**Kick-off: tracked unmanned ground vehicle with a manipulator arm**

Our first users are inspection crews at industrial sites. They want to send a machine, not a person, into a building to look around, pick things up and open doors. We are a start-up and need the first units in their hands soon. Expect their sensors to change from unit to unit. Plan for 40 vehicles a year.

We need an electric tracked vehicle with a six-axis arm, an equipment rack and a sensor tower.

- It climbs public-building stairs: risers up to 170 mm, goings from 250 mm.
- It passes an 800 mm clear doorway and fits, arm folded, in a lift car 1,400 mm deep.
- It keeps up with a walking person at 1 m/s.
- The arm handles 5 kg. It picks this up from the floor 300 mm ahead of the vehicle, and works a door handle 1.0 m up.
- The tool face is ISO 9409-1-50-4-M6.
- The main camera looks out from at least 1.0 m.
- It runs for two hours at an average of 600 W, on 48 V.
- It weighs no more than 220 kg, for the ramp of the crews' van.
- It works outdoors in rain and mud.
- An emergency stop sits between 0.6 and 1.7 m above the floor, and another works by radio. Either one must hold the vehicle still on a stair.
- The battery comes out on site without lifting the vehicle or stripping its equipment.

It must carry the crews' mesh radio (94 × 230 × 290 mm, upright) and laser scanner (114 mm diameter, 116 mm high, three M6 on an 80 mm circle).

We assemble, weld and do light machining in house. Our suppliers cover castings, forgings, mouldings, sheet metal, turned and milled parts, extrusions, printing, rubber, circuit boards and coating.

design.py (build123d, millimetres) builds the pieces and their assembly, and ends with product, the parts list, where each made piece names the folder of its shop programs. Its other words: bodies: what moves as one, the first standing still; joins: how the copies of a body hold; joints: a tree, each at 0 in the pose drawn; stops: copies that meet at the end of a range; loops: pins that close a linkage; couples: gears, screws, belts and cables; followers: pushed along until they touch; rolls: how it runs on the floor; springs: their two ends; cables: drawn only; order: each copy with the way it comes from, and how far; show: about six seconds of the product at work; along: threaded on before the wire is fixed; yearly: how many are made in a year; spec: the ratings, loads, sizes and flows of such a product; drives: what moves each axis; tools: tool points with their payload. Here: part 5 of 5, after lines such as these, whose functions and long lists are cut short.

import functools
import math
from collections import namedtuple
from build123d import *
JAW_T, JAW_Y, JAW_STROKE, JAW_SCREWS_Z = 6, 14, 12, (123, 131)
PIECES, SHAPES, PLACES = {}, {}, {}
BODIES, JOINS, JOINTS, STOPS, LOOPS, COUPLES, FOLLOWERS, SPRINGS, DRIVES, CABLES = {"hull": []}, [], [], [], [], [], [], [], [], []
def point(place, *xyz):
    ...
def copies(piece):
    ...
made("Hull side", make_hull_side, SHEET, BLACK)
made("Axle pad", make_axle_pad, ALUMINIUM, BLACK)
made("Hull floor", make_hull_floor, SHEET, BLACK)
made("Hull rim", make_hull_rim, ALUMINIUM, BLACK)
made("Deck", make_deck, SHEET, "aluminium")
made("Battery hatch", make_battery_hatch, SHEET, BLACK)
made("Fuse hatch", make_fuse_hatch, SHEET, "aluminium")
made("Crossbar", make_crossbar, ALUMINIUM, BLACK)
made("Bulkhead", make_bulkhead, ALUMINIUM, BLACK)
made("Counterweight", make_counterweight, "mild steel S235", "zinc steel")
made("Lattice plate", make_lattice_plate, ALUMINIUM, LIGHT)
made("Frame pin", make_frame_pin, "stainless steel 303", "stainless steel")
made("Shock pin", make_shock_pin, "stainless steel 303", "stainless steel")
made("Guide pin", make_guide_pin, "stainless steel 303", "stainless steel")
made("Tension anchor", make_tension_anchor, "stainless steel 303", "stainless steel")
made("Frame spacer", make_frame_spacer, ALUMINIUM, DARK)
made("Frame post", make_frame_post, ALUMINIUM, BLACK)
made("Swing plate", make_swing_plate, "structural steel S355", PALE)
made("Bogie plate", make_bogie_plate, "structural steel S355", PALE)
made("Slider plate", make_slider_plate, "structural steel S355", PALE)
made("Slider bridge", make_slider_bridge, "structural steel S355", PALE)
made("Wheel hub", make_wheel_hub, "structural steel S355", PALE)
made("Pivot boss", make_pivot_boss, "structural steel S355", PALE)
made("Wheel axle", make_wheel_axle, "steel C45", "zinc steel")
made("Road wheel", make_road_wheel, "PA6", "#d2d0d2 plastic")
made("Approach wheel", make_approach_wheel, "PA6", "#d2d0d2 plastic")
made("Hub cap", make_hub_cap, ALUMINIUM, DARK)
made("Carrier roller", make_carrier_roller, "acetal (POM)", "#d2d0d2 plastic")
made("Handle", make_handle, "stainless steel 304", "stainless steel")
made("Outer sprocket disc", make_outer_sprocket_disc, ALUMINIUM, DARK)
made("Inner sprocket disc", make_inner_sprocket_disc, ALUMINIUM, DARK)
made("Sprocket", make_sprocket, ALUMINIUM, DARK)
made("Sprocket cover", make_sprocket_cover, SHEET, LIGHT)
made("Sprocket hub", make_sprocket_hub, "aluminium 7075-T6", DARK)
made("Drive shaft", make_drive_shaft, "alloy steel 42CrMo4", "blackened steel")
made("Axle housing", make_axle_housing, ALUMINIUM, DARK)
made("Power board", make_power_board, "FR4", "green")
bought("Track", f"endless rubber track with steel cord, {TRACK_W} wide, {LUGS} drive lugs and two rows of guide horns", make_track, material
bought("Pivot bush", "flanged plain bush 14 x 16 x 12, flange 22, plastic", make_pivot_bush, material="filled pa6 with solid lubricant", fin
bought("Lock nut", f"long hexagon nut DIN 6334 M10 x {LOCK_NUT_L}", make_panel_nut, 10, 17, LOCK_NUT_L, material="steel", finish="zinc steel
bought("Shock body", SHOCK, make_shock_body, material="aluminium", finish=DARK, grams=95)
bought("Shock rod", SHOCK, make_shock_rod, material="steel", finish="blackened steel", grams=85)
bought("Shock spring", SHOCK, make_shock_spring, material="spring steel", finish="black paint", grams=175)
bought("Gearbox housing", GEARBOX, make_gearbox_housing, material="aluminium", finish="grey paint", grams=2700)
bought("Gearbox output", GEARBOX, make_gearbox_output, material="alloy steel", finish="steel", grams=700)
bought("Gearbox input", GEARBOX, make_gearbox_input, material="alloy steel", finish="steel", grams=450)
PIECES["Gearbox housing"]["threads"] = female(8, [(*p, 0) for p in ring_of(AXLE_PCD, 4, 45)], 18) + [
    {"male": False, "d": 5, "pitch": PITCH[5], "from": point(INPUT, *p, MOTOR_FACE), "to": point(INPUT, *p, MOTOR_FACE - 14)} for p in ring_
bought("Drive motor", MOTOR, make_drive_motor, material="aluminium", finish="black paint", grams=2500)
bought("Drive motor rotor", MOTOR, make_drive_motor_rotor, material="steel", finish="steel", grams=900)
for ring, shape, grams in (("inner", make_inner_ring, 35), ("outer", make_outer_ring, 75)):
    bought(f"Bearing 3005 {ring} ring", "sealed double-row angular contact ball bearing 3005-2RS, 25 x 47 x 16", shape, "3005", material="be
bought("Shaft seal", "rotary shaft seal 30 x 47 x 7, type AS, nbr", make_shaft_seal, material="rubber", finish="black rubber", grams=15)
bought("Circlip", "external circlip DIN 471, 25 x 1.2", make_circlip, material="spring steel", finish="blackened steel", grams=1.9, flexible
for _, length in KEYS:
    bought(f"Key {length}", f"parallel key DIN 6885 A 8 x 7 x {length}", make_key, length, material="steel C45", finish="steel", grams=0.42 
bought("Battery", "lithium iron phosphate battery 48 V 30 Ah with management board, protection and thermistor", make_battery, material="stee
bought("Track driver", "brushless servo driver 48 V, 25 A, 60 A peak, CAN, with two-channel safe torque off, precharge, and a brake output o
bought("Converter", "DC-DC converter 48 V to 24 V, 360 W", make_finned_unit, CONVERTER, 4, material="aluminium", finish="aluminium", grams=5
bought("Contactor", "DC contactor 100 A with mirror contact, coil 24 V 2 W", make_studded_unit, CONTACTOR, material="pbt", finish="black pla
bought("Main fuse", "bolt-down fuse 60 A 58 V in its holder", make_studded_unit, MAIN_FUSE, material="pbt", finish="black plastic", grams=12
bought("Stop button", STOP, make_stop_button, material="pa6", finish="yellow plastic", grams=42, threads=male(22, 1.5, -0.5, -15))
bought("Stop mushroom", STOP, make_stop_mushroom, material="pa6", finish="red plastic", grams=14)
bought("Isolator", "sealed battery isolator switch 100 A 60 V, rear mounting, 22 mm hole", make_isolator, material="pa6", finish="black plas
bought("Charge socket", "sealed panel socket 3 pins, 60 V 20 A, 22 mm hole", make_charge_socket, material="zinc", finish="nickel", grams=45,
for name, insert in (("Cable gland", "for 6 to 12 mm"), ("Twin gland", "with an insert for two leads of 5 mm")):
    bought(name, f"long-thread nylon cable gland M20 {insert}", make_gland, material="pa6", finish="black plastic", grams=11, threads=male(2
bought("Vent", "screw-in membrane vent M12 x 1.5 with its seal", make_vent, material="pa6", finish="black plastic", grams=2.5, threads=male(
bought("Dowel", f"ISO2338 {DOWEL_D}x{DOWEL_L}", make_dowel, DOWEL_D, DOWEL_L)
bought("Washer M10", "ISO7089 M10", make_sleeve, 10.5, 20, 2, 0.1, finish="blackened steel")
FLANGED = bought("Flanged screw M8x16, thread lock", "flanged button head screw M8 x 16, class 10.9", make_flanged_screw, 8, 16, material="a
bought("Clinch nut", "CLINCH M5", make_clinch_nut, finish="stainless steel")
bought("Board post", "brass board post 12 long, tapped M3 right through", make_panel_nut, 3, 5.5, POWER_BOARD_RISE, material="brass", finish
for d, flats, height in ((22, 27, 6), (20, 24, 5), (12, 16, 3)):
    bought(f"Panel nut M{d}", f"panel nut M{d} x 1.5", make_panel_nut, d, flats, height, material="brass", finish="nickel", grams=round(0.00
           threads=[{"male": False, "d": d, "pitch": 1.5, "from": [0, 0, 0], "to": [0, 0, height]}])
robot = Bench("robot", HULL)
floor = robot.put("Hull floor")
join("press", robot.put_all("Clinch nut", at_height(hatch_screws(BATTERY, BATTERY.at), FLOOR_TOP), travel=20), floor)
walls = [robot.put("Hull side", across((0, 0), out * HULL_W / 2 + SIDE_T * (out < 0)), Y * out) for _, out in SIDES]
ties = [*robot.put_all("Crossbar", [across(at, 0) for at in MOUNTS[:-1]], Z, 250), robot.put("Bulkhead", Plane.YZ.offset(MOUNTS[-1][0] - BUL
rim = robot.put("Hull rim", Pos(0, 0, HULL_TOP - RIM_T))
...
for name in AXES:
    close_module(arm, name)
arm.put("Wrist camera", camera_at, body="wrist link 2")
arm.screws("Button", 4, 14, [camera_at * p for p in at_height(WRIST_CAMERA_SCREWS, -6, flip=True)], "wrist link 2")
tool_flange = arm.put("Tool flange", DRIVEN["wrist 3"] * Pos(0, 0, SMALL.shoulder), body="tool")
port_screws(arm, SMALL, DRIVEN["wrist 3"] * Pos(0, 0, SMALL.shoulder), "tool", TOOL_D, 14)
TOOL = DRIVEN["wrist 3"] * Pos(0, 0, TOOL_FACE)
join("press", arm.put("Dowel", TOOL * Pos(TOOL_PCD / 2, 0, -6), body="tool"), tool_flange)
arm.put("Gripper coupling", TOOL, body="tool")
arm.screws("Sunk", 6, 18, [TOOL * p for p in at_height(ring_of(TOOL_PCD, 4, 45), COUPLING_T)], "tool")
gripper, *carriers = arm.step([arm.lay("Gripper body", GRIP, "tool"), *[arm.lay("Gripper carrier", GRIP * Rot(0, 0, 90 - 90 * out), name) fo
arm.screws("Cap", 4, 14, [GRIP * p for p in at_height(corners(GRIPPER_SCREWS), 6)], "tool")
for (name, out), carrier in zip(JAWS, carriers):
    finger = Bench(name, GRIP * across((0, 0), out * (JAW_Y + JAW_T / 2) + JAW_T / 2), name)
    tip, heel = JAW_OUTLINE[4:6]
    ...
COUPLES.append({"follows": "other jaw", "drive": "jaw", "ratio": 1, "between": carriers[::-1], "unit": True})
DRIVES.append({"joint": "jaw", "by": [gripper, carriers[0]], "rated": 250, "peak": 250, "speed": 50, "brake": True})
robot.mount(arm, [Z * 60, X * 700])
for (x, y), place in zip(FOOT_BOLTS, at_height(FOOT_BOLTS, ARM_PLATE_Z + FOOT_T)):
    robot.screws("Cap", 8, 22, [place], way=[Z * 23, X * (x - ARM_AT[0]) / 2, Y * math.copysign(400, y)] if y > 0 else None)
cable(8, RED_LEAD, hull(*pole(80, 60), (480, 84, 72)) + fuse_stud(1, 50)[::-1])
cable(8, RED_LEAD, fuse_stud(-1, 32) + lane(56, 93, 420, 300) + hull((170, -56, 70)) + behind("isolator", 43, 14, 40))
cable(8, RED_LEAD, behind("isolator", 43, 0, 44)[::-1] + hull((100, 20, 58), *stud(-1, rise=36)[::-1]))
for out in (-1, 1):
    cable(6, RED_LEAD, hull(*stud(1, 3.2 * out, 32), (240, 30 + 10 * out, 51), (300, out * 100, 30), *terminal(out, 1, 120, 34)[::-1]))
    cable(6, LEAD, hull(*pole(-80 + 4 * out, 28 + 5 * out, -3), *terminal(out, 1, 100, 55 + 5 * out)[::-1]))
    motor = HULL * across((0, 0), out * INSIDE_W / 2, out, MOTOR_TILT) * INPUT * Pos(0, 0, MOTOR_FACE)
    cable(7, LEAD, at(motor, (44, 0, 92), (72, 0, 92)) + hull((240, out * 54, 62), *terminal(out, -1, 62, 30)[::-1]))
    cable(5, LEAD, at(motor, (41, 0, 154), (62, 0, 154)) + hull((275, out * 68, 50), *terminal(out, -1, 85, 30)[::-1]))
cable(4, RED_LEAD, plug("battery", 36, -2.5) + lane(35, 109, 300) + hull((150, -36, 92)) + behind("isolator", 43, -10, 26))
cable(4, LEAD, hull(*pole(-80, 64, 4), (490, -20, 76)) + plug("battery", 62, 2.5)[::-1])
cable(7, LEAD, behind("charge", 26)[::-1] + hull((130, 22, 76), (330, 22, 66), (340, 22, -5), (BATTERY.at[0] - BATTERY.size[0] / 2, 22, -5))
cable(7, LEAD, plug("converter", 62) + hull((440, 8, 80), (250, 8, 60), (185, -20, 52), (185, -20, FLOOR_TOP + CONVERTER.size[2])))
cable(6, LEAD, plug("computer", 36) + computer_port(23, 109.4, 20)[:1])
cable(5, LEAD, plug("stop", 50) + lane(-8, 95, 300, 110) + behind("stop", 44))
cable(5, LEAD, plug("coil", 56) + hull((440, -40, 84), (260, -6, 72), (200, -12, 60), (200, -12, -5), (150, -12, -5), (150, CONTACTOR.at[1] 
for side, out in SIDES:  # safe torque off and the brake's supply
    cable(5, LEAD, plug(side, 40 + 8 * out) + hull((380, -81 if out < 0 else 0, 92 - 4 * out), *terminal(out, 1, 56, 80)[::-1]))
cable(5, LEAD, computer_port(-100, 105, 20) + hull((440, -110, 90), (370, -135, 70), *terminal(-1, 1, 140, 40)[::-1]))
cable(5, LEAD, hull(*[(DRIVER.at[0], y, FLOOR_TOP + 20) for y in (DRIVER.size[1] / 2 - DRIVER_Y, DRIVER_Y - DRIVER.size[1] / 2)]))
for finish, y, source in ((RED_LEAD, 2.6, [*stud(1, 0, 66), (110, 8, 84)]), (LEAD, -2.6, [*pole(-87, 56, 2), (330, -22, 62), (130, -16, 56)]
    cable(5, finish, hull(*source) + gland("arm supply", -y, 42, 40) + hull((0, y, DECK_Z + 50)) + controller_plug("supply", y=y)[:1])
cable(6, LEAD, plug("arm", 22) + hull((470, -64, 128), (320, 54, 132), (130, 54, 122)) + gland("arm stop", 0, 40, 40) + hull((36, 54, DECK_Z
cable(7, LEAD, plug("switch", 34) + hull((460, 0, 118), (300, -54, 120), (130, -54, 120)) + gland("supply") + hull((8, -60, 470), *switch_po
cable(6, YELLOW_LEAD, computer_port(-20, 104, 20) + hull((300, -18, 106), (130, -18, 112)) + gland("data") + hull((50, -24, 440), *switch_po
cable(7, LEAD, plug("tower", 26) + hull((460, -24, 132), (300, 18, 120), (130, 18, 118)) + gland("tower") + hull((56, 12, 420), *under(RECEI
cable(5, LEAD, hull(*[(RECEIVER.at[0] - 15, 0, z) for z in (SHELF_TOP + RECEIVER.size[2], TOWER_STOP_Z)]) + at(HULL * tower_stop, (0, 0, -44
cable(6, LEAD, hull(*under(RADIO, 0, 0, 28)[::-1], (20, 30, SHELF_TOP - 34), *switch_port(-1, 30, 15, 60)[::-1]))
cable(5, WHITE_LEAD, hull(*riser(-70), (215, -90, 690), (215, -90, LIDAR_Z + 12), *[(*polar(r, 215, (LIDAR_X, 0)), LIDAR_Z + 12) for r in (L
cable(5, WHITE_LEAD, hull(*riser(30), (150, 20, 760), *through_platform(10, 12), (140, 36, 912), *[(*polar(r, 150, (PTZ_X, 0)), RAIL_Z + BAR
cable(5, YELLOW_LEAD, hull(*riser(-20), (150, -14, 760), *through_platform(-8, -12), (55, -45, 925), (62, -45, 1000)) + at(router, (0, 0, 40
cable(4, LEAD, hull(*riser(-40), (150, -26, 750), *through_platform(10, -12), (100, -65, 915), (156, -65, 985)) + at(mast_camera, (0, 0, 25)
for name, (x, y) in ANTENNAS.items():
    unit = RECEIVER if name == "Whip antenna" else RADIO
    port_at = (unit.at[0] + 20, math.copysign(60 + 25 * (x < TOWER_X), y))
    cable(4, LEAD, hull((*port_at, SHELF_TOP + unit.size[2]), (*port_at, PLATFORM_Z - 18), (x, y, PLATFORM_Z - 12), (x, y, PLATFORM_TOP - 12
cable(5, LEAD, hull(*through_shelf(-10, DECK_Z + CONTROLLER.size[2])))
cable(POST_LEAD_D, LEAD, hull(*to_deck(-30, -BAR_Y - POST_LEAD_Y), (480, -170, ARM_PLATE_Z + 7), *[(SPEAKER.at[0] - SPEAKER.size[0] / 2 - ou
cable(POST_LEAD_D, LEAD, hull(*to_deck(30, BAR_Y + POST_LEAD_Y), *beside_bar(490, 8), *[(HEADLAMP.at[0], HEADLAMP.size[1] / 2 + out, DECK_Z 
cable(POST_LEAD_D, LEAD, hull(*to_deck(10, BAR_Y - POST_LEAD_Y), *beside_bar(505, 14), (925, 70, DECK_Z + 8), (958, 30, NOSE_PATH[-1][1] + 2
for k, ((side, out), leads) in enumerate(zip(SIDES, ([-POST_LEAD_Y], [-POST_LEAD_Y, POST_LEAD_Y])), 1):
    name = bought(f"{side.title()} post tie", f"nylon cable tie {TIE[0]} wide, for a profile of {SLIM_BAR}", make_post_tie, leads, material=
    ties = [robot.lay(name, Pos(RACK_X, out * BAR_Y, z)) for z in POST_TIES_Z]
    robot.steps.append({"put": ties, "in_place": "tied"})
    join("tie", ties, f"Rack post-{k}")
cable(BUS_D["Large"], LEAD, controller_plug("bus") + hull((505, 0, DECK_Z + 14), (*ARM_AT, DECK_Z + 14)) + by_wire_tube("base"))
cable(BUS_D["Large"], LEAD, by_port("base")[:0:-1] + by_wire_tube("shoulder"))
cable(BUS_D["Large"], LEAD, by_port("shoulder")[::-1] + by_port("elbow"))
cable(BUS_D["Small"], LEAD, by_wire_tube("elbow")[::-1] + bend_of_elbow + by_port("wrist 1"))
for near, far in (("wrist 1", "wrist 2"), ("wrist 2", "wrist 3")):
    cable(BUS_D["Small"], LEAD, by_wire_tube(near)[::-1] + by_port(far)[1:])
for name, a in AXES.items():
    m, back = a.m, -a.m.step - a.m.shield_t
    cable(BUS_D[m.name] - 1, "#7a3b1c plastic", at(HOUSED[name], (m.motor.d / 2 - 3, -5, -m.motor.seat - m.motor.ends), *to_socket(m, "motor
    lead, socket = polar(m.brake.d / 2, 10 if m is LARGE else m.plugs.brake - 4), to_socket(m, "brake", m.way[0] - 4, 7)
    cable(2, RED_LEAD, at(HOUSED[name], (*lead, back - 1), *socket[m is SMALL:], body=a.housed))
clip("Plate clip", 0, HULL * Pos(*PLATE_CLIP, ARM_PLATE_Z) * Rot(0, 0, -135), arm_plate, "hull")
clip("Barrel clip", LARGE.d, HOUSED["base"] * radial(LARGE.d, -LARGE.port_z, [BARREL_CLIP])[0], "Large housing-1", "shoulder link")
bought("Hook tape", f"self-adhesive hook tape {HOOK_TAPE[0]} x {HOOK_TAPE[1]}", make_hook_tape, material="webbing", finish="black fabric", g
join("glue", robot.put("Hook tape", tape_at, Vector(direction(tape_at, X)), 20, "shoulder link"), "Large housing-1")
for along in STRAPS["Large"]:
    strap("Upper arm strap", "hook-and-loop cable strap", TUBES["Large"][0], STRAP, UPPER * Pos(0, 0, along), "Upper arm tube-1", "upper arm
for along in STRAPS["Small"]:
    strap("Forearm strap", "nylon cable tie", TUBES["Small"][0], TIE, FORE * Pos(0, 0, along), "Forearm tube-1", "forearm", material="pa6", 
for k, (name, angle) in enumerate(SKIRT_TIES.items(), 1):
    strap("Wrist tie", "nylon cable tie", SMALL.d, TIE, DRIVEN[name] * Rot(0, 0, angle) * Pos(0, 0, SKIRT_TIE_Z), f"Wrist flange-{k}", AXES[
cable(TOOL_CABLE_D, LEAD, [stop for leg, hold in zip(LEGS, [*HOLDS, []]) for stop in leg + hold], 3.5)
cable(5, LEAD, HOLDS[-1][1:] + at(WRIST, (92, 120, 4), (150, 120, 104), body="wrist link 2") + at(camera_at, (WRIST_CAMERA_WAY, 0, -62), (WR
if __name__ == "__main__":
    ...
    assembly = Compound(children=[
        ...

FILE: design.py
        *copies("Panel nut M20"),  # Panel nut M20
        *copies("Cable gland"),  # Cable gland
        *copies("Track driver"),  # Track driver
        *copies("Button screw M4x10, thread lock"),  # Button screw M4x10, thread lock
        *copies("Converter"),  # Converter
        *copies("Contactor"),  # Contactor
        *copies("Battery hatch"),  # Battery hatch
        *copies("Battery hatch seal"),  # Battery hatch seal
        *copies("Battery"),  # Battery
        *copies("Sunk screw M5x12, thread lock"),  # Sunk screw M5x12, thread lock
        *copies("Lattice plate"),  # Lattice plate
        *copies("Frame pin"),  # Frame pin
        *copies("Flanged screw M8x16, thread lock"),  # Flanged screw M8x16, thread lock
        *copies("Carrier roller"),  # Carrier roller
        *copies("Swing plate"),  # Swing plate
        *copies("Pivot boss"),  # Pivot boss
        *copies("Wheel hub"),  # Wheel hub
        *copies("Pivot bush"),  # Pivot bush
        *copies("Wheel axle"),  # Wheel axle
        *copies("Bearing 6002 inner ring"),  # Bearing 6002 inner ring
        *copies("Bearing 6002 outer ring"),  # Bearing 6002 outer ring
        *copies("Shock body"),  # Shock body
        *copies("Shock rod"),  # Shock rod
        *copies("Shock spring"),  # Shock spring
        *copies("Shock pin"),  # Shock pin
        *copies("Bogie plate"),  # Bogie plate
        *copies("Slider plate"),  # Slider plate
        *copies("Slider bridge"),  # Slider bridge
        *copies("Guide pin"),  # Guide pin
        *copies("Tension anchor"),  # Tension anchor
        *copies("Jacking screw M10x100"),  # Jacking screw M10x100
        *copies("Lock nut"),  # Lock nut
        *copies("Frame spacer"),  # Frame spacer
        *copies("Handle"),  # Handle
        *copies("Button screw M6x14, thread lock"),  # Button screw M6x14, thread lock
        *copies("Road wheel"),  # Road wheel
        *copies("Approach wheel"),  # Approach wheel
        *copies("Washer M10"),  # Washer M10
        *copies("Cap screw M10x150, thread lock"),  # Cap screw M10x150, thread lock
        *copies("Sprocket"),  # Sprocket
        *copies("Outer sprocket disc"),  # Outer sprocket disc
        *copies("Cap screw M8x16, thread lock"),  # Cap screw M8x16, thread lock
        *copies("Inner sprocket disc"),  # Inner sprocket disc
        *copies("Track"),  # Track
        *copies("Sprocket cover"),  # Sprocket cover
        *copies("Bright screw M6x20, thread lock"),  # Bright screw M6x20, thread lock
        *copies("Deck"),  # Deck
        *copies("Computer"),  # Computer
        *copies("Arm controller"),  # Arm controller
        *copies("Button screw M5x12, thread lock"),  # Button screw M5x12, thread lock
        *copies("Tower post"),  # Tower post
        *copies("Slot nut M5"),  # Slot nut M5
        *copies("Rack bar"),  # Rack bar
        *copies("Slot nut M4"),  # Slot nut M4
        *copies("Gusset"),  # Gusset
        *copies("Washer M6"),  # Washer M6
        *copies("Button screw M6x45, thread lock"),  # Button screw M6x45, thread lock
        *copies("Rack post"),  # Rack post
        *copies("Button screw M6x20, thread lock"),  # Button screw M6x20, thread lock
        *copies("Button screw M6x35, thread lock"),  # Button screw M6x35, thread lock
        *copies("Shelf bar"),  # Shelf bar
        *copies("Washer M8"),  # Washer M8
        *copies("Button screw M8x50, thread lock"),  # Button screw M8x50, thread lock
        *copies("Rack tie"),  # Rack tie
        *copies("Tower tie"),  # Tower tie
        *copies("Deck seal"),  # Deck seal
        *copies("Button screw M6x16, thread lock"),  # Button screw M6x16, thread lock
        *copies("Fuse hatch"),  # Fuse hatch
        *copies("Fuse hatch seal"),  # Fuse hatch seal
        *copies("Board post"),  # Board post
        *copies("Sunk screw M3x10, thread lock"),  # Sunk screw M3x10, thread lock
        *copies("Power board"),  # Power board
        *copies("Button screw M3x6, thread lock"),  # Button screw M3x6, thread lock
        *copies("Main fuse"),  # Main fuse
        *copies("Sunk screw M4x10, thread lock"),  # Sunk screw M4x10, thread lock
        *copies("Computer shelf"),  # Computer shelf
        *copies("Radio"),  # Radio
        *copies("Button screw M4x8, thread lock"),  # Button screw M4x8, thread lock
        *copies("Stop receiver"),  # Stop receiver
        *copies("Button screw M5x10, thread lock"),  # Button screw M5x10, thread lock
        *copies("Rack shelf"),  # Rack shelf
        *copies("Grommet 2"),  # Grommet 2
        *copies("Network switch"),  # Network switch
        *copies("Washer M4"),  # Washer M4
        *copies("Hood roof"),  # Hood roof
        *copies("Hood side"),  # Hood side
        *copies("Hood skirt"),  # Hood skirt
        *copies("Bright screw M4x8, nylon patch"),  # Bright screw M4x8, nylon patch
        *copies("Platform bar"),  # Platform bar
        *copies("Platform"),  # Platform
        *copies("Stop plate"),  # Stop plate
        *copies("Mast"),  # Mast
        *copies("Rail post"),  # Rail post
        *copies("Button screw M8x55, thread lock"),  # Button screw M8x55, thread lock
        *copies("Head rail"),  # Head rail
        *copies("Cap screw M8x80, thread lock"),  # Cap screw M8x80, thread lock
        *copies("Nut M8"),  # Nut M8
        *copies("Camera base"),  # Camera base
        *copies("Camera lamp"),  # Camera lamp
        *copies("Camera turret"),  # Camera turret
        *copies("Camera head"),  # Camera head
        *copies("Camera lens"),  # Camera lens
        *copies("Lidar shelf"),  # Lidar shelf
        *copies("Lidar base"),  # Lidar base
        *copies("Lidar window"),  # Lidar window
        *copies("Lidar top"),  # Lidar top
        *copies("Canopy"),  # Canopy
        *copies("Router"),  # Router
        *copies("Bright screw M3x10, nylon patch"),  # Bright screw M3x10, nylon patch
        *copies("Mast camera"),  # Mast camera
        *copies("Long antenna"),  # Long antenna
        *copies("Rod antenna"),  # Rod antenna
        *copies("Whip antenna"),  # Whip antenna
        *copies("Tall rod antenna"),  # Tall rod antenna
        *copies("Nose bracket"),  # Nose bracket
        *copies("Headlamp"),  # Headlamp
        *copies("Button screw M3x10, thread lock"),  # Button screw M3x10, thread lock
        *copies("Nose camera"),  # Nose camera
        *copies("Button screw M4x12, thread lock"),  # Button screw M4x12, thread lock
        *copies("Arm bar"),  # Arm bar
        *copies("Arm plate"),  # Arm plate
        *copies("Loudspeaker"),  # Loudspeaker
        *copies("Button screw M4x18, nylon patch"),  # Button screw M4x18, nylon patch
        *copies("Cap screw M8x60, thread lock"),  # Cap screw M8x60, thread lock
        *copies("Large housing"),  # Large housing
        *copies("Large stator"),  # Large stator
        *copies("Large winding"),  # Large winding
        *copies("Large rotor"),  # Large rotor
        *copies("Large reducer housing"),  # Large reducer housing
        *copies("Large reducer output"),  # Large reducer output
        *copies("Large wave generator"),  # Large wave generator
        *copies("Large rotor shaft"),  # Large rotor shaft
        *copies("Cap screw M3x35, thread lock"),  # Cap screw M3x35, thread lock
        *copies("Cap screw M4x16, thread lock"),  # Cap screw M4x16, thread lock
        *copies("Large end shield"),  # Large end shield
        *copies("Bearing 6805 inner ring"),  # Bearing 6805 inner ring
        *copies("Bearing 6805 outer ring"),  # Bearing 6805 outer ring
        *copies("Cap screw M5x25, thread lock"),  # Cap screw M5x25, thread lock
        *copies("Large brake"),  # Large brake
        *copies("Large brake disc"),  # Large brake disc
        *copies("Large brake hub"),  # Large brake hub
        *copies("Cap screw M4x25, thread lock"),  # Cap screw M4x25, thread lock
        *copies("Large motor encoder ring"),  # Large motor encoder ring
        *copies("Arm foot"),  # Arm foot
        *copies("Large wire tube"),  # Large wire tube
        *copies("Cap screw M5x18, thread lock"),  # Cap screw M5x18, thread lock
        *copies("Board pillar 25"),  # Board pillar 25
        *copies("Large joint board"),  # Large joint board
        *copies("Large tube bush"),  # Large tube bush
        *copies("Board pillar 30"),  # Board pillar 30
        *copies("Large output encoder ring"),  # Large output encoder ring
        *copies("Set screw M3x6, thread lock"),  # Set screw M3x6, thread lock
        *copies("Shoulder flange"),  # Shoulder flange
        *copies("Spigot seal 80"),  # Spigot seal 80
        *copies("Sunk screw M6x16, thread lock"),  # Sunk screw M6x16, thread lock
        *copies("Upper arm tube"),  # Upper arm tube
        *copies("Upper arm end"),  # Upper arm end
        *copies("Bond pin"),  # Bond pin
        *copies("Elbow flange"),  # Elbow flange
        *copies("Spigot seal 104"),  # Spigot seal 104
        *copies("Elbow"),  # Elbow
        *copies("Forearm tube"),  # Forearm tube
        *copies("Forearm end"),  # Forearm end
        *copies("Spigot seal 54"),  # Spigot seal 54
        *copies("Small housing"),  # Small housing
        *copies("Small stator"),  # Small stator
        *copies("Small winding"),  # Small winding
        *copies("Small rotor"),  # Small rotor
        *copies("Small reducer housing"),  # Small reducer housing
        *copies("Small reducer output"),  # Small reducer output
        *copies("Small wave generator"),  # Small wave generator
        *copies("Small rotor shaft"),  # Small rotor shaft
        *copies("Cap screw M3x25, thread lock"),  # Cap screw M3x25, thread lock
        *copies("Cap screw M3x12, thread lock"),  # Cap screw M3x12, thread lock
        *copies("Small end shield"),  # Small end shield
        *copies("Bearing 6802 inner ring"),  # Bearing 6802 inner ring
        *copies("Bearing 6802 outer ring"),  # Bearing 6802 outer ring
        *copies("Cap screw M3x16, thread lock"),  # Cap screw M3x16, thread lock
        *copies("Small brake"),  # Small brake
        *copies("Small brake disc"),  # Small brake disc
        *copies("Small brake hub"),  # Small brake hub
        *copies("Cap screw M3x20, thread lock"),  # Cap screw M3x20, thread lock
        *copies("Small motor encoder ring"),  # Small motor encoder ring
        *copies("Wrist flange"),  # Wrist flange
        *copies("Small wire tube"),  # Small wire tube
        *copies("Cap screw M4x14, thread lock"),  # Cap screw M4x14, thread lock
        *copies("Board pillar 20"),  # Board pillar 20
        *copies("Small joint board"),  # Small joint board
        *copies("Small tube bush"),  # Small tube bush
        *copies("Board pillar 15"),  # Board pillar 15
        *copies("Small output encoder ring"),  # Small output encoder ring
        *copies("Large cap seal"),  # Large cap seal
        *copies("Cap washer"),  # Cap washer
        *copies("Large cap"),  # Large cap
        *copies("Small cap seal"),  # Small cap seal
        *copies("Small cap"),  # Small cap
        *copies("Button screw M3x8, thread lock"),  # Button screw M3x8, thread lock
        *copies("Camera cap"),  # Camera cap
        *copies("Wrist camera"),  # Wrist camera
        *copies("Button screw M4x14, thread lock"),  # Button screw M4x14, thread lock
        *copies("Tool flange"),  # Tool flange
        *copies("Sunk screw M4x14, thread lock"),  # Sunk screw M4x14, thread lock
        *copies("Gripper coupling"),  # Gripper coupling
        *copies("Sunk screw M6x18, thread lock"),  # Sunk screw M6x18, thread lock
        *copies("Gripper body"),  # Gripper body
        *copies("Gripper carrier"),  # Gripper carrier
        *copies("Jaw"),  # Jaw
        *copies("Jaw pad"),  # Jaw pad
        *copies("Cap screw M4x18, thread lock"),  # Cap screw M4x18, thread lock
        *copies("Cap screw M8x22, thread lock"),  # Cap screw M8x22, thread lock
        *copies("Right post tie"),  # Right post tie
        *copies("Left post tie"),  # Left post tie
        *copies("Plate clip"),  # Plate clip
        *copies("Barrel clip"),  # Barrel clip
        *copies("Hook tape"),  # Hook tape
        *copies("Upper arm strap"),  # Upper arm strap
        *copies("Forearm strap"),  # Forearm strap
        *copies("Wrist tie"),  # Wrist tie
    ])

product = {
    "name": "Tracked UGV with manipulator arm",
    "yearly": 40,
    "pieces": {name: PIECES[name] for name in PLACES},
    "bodies": BODIES, "joins": JOINS, "joints": JOINTS, "stops": STOPS, "loops": LOOPS, "couples": COUPLES, "followers": FOLLOWERS,
    "springs": SPRINGS, "drives": DRIVES, "cables": CABLES,
    "tools": [{"on": "Tool flange-1", "at": point(TOOL), "payload_kg": 5}],
    "rolls": {"along": [1, 0, 0], "wheels": WHEELS},
    "spec": {"grams": 160000, "volts": 48, "watts": 600, "run_hours": 2, "use": "vehicle, outdoor"},
    "order": robot.steps,
    "show": [{"move": {"roll": 300}, "seconds": 1.5},
             {"move": {"shoulder": 60, "elbow": -70, "wrist 1": 10, "base": -35, "camera pan": 170, "jaw": JAW_STROKE}, "seconds": 2},
             {"move": {"wrist 2": 40, "wrist 3": 90, "jaw": -JAW_STROKE, "camera tilt": -40}, "seconds": 1},
             {"move": {"shoulder": 0, "elbow": 0, "wrist 1": 0, "wrist 2": 0, "wrist 3": 0, "base": 0, "camera pan": 0, "camera tilt": 0, "jaw": 0}, "seconds": 2}],
}
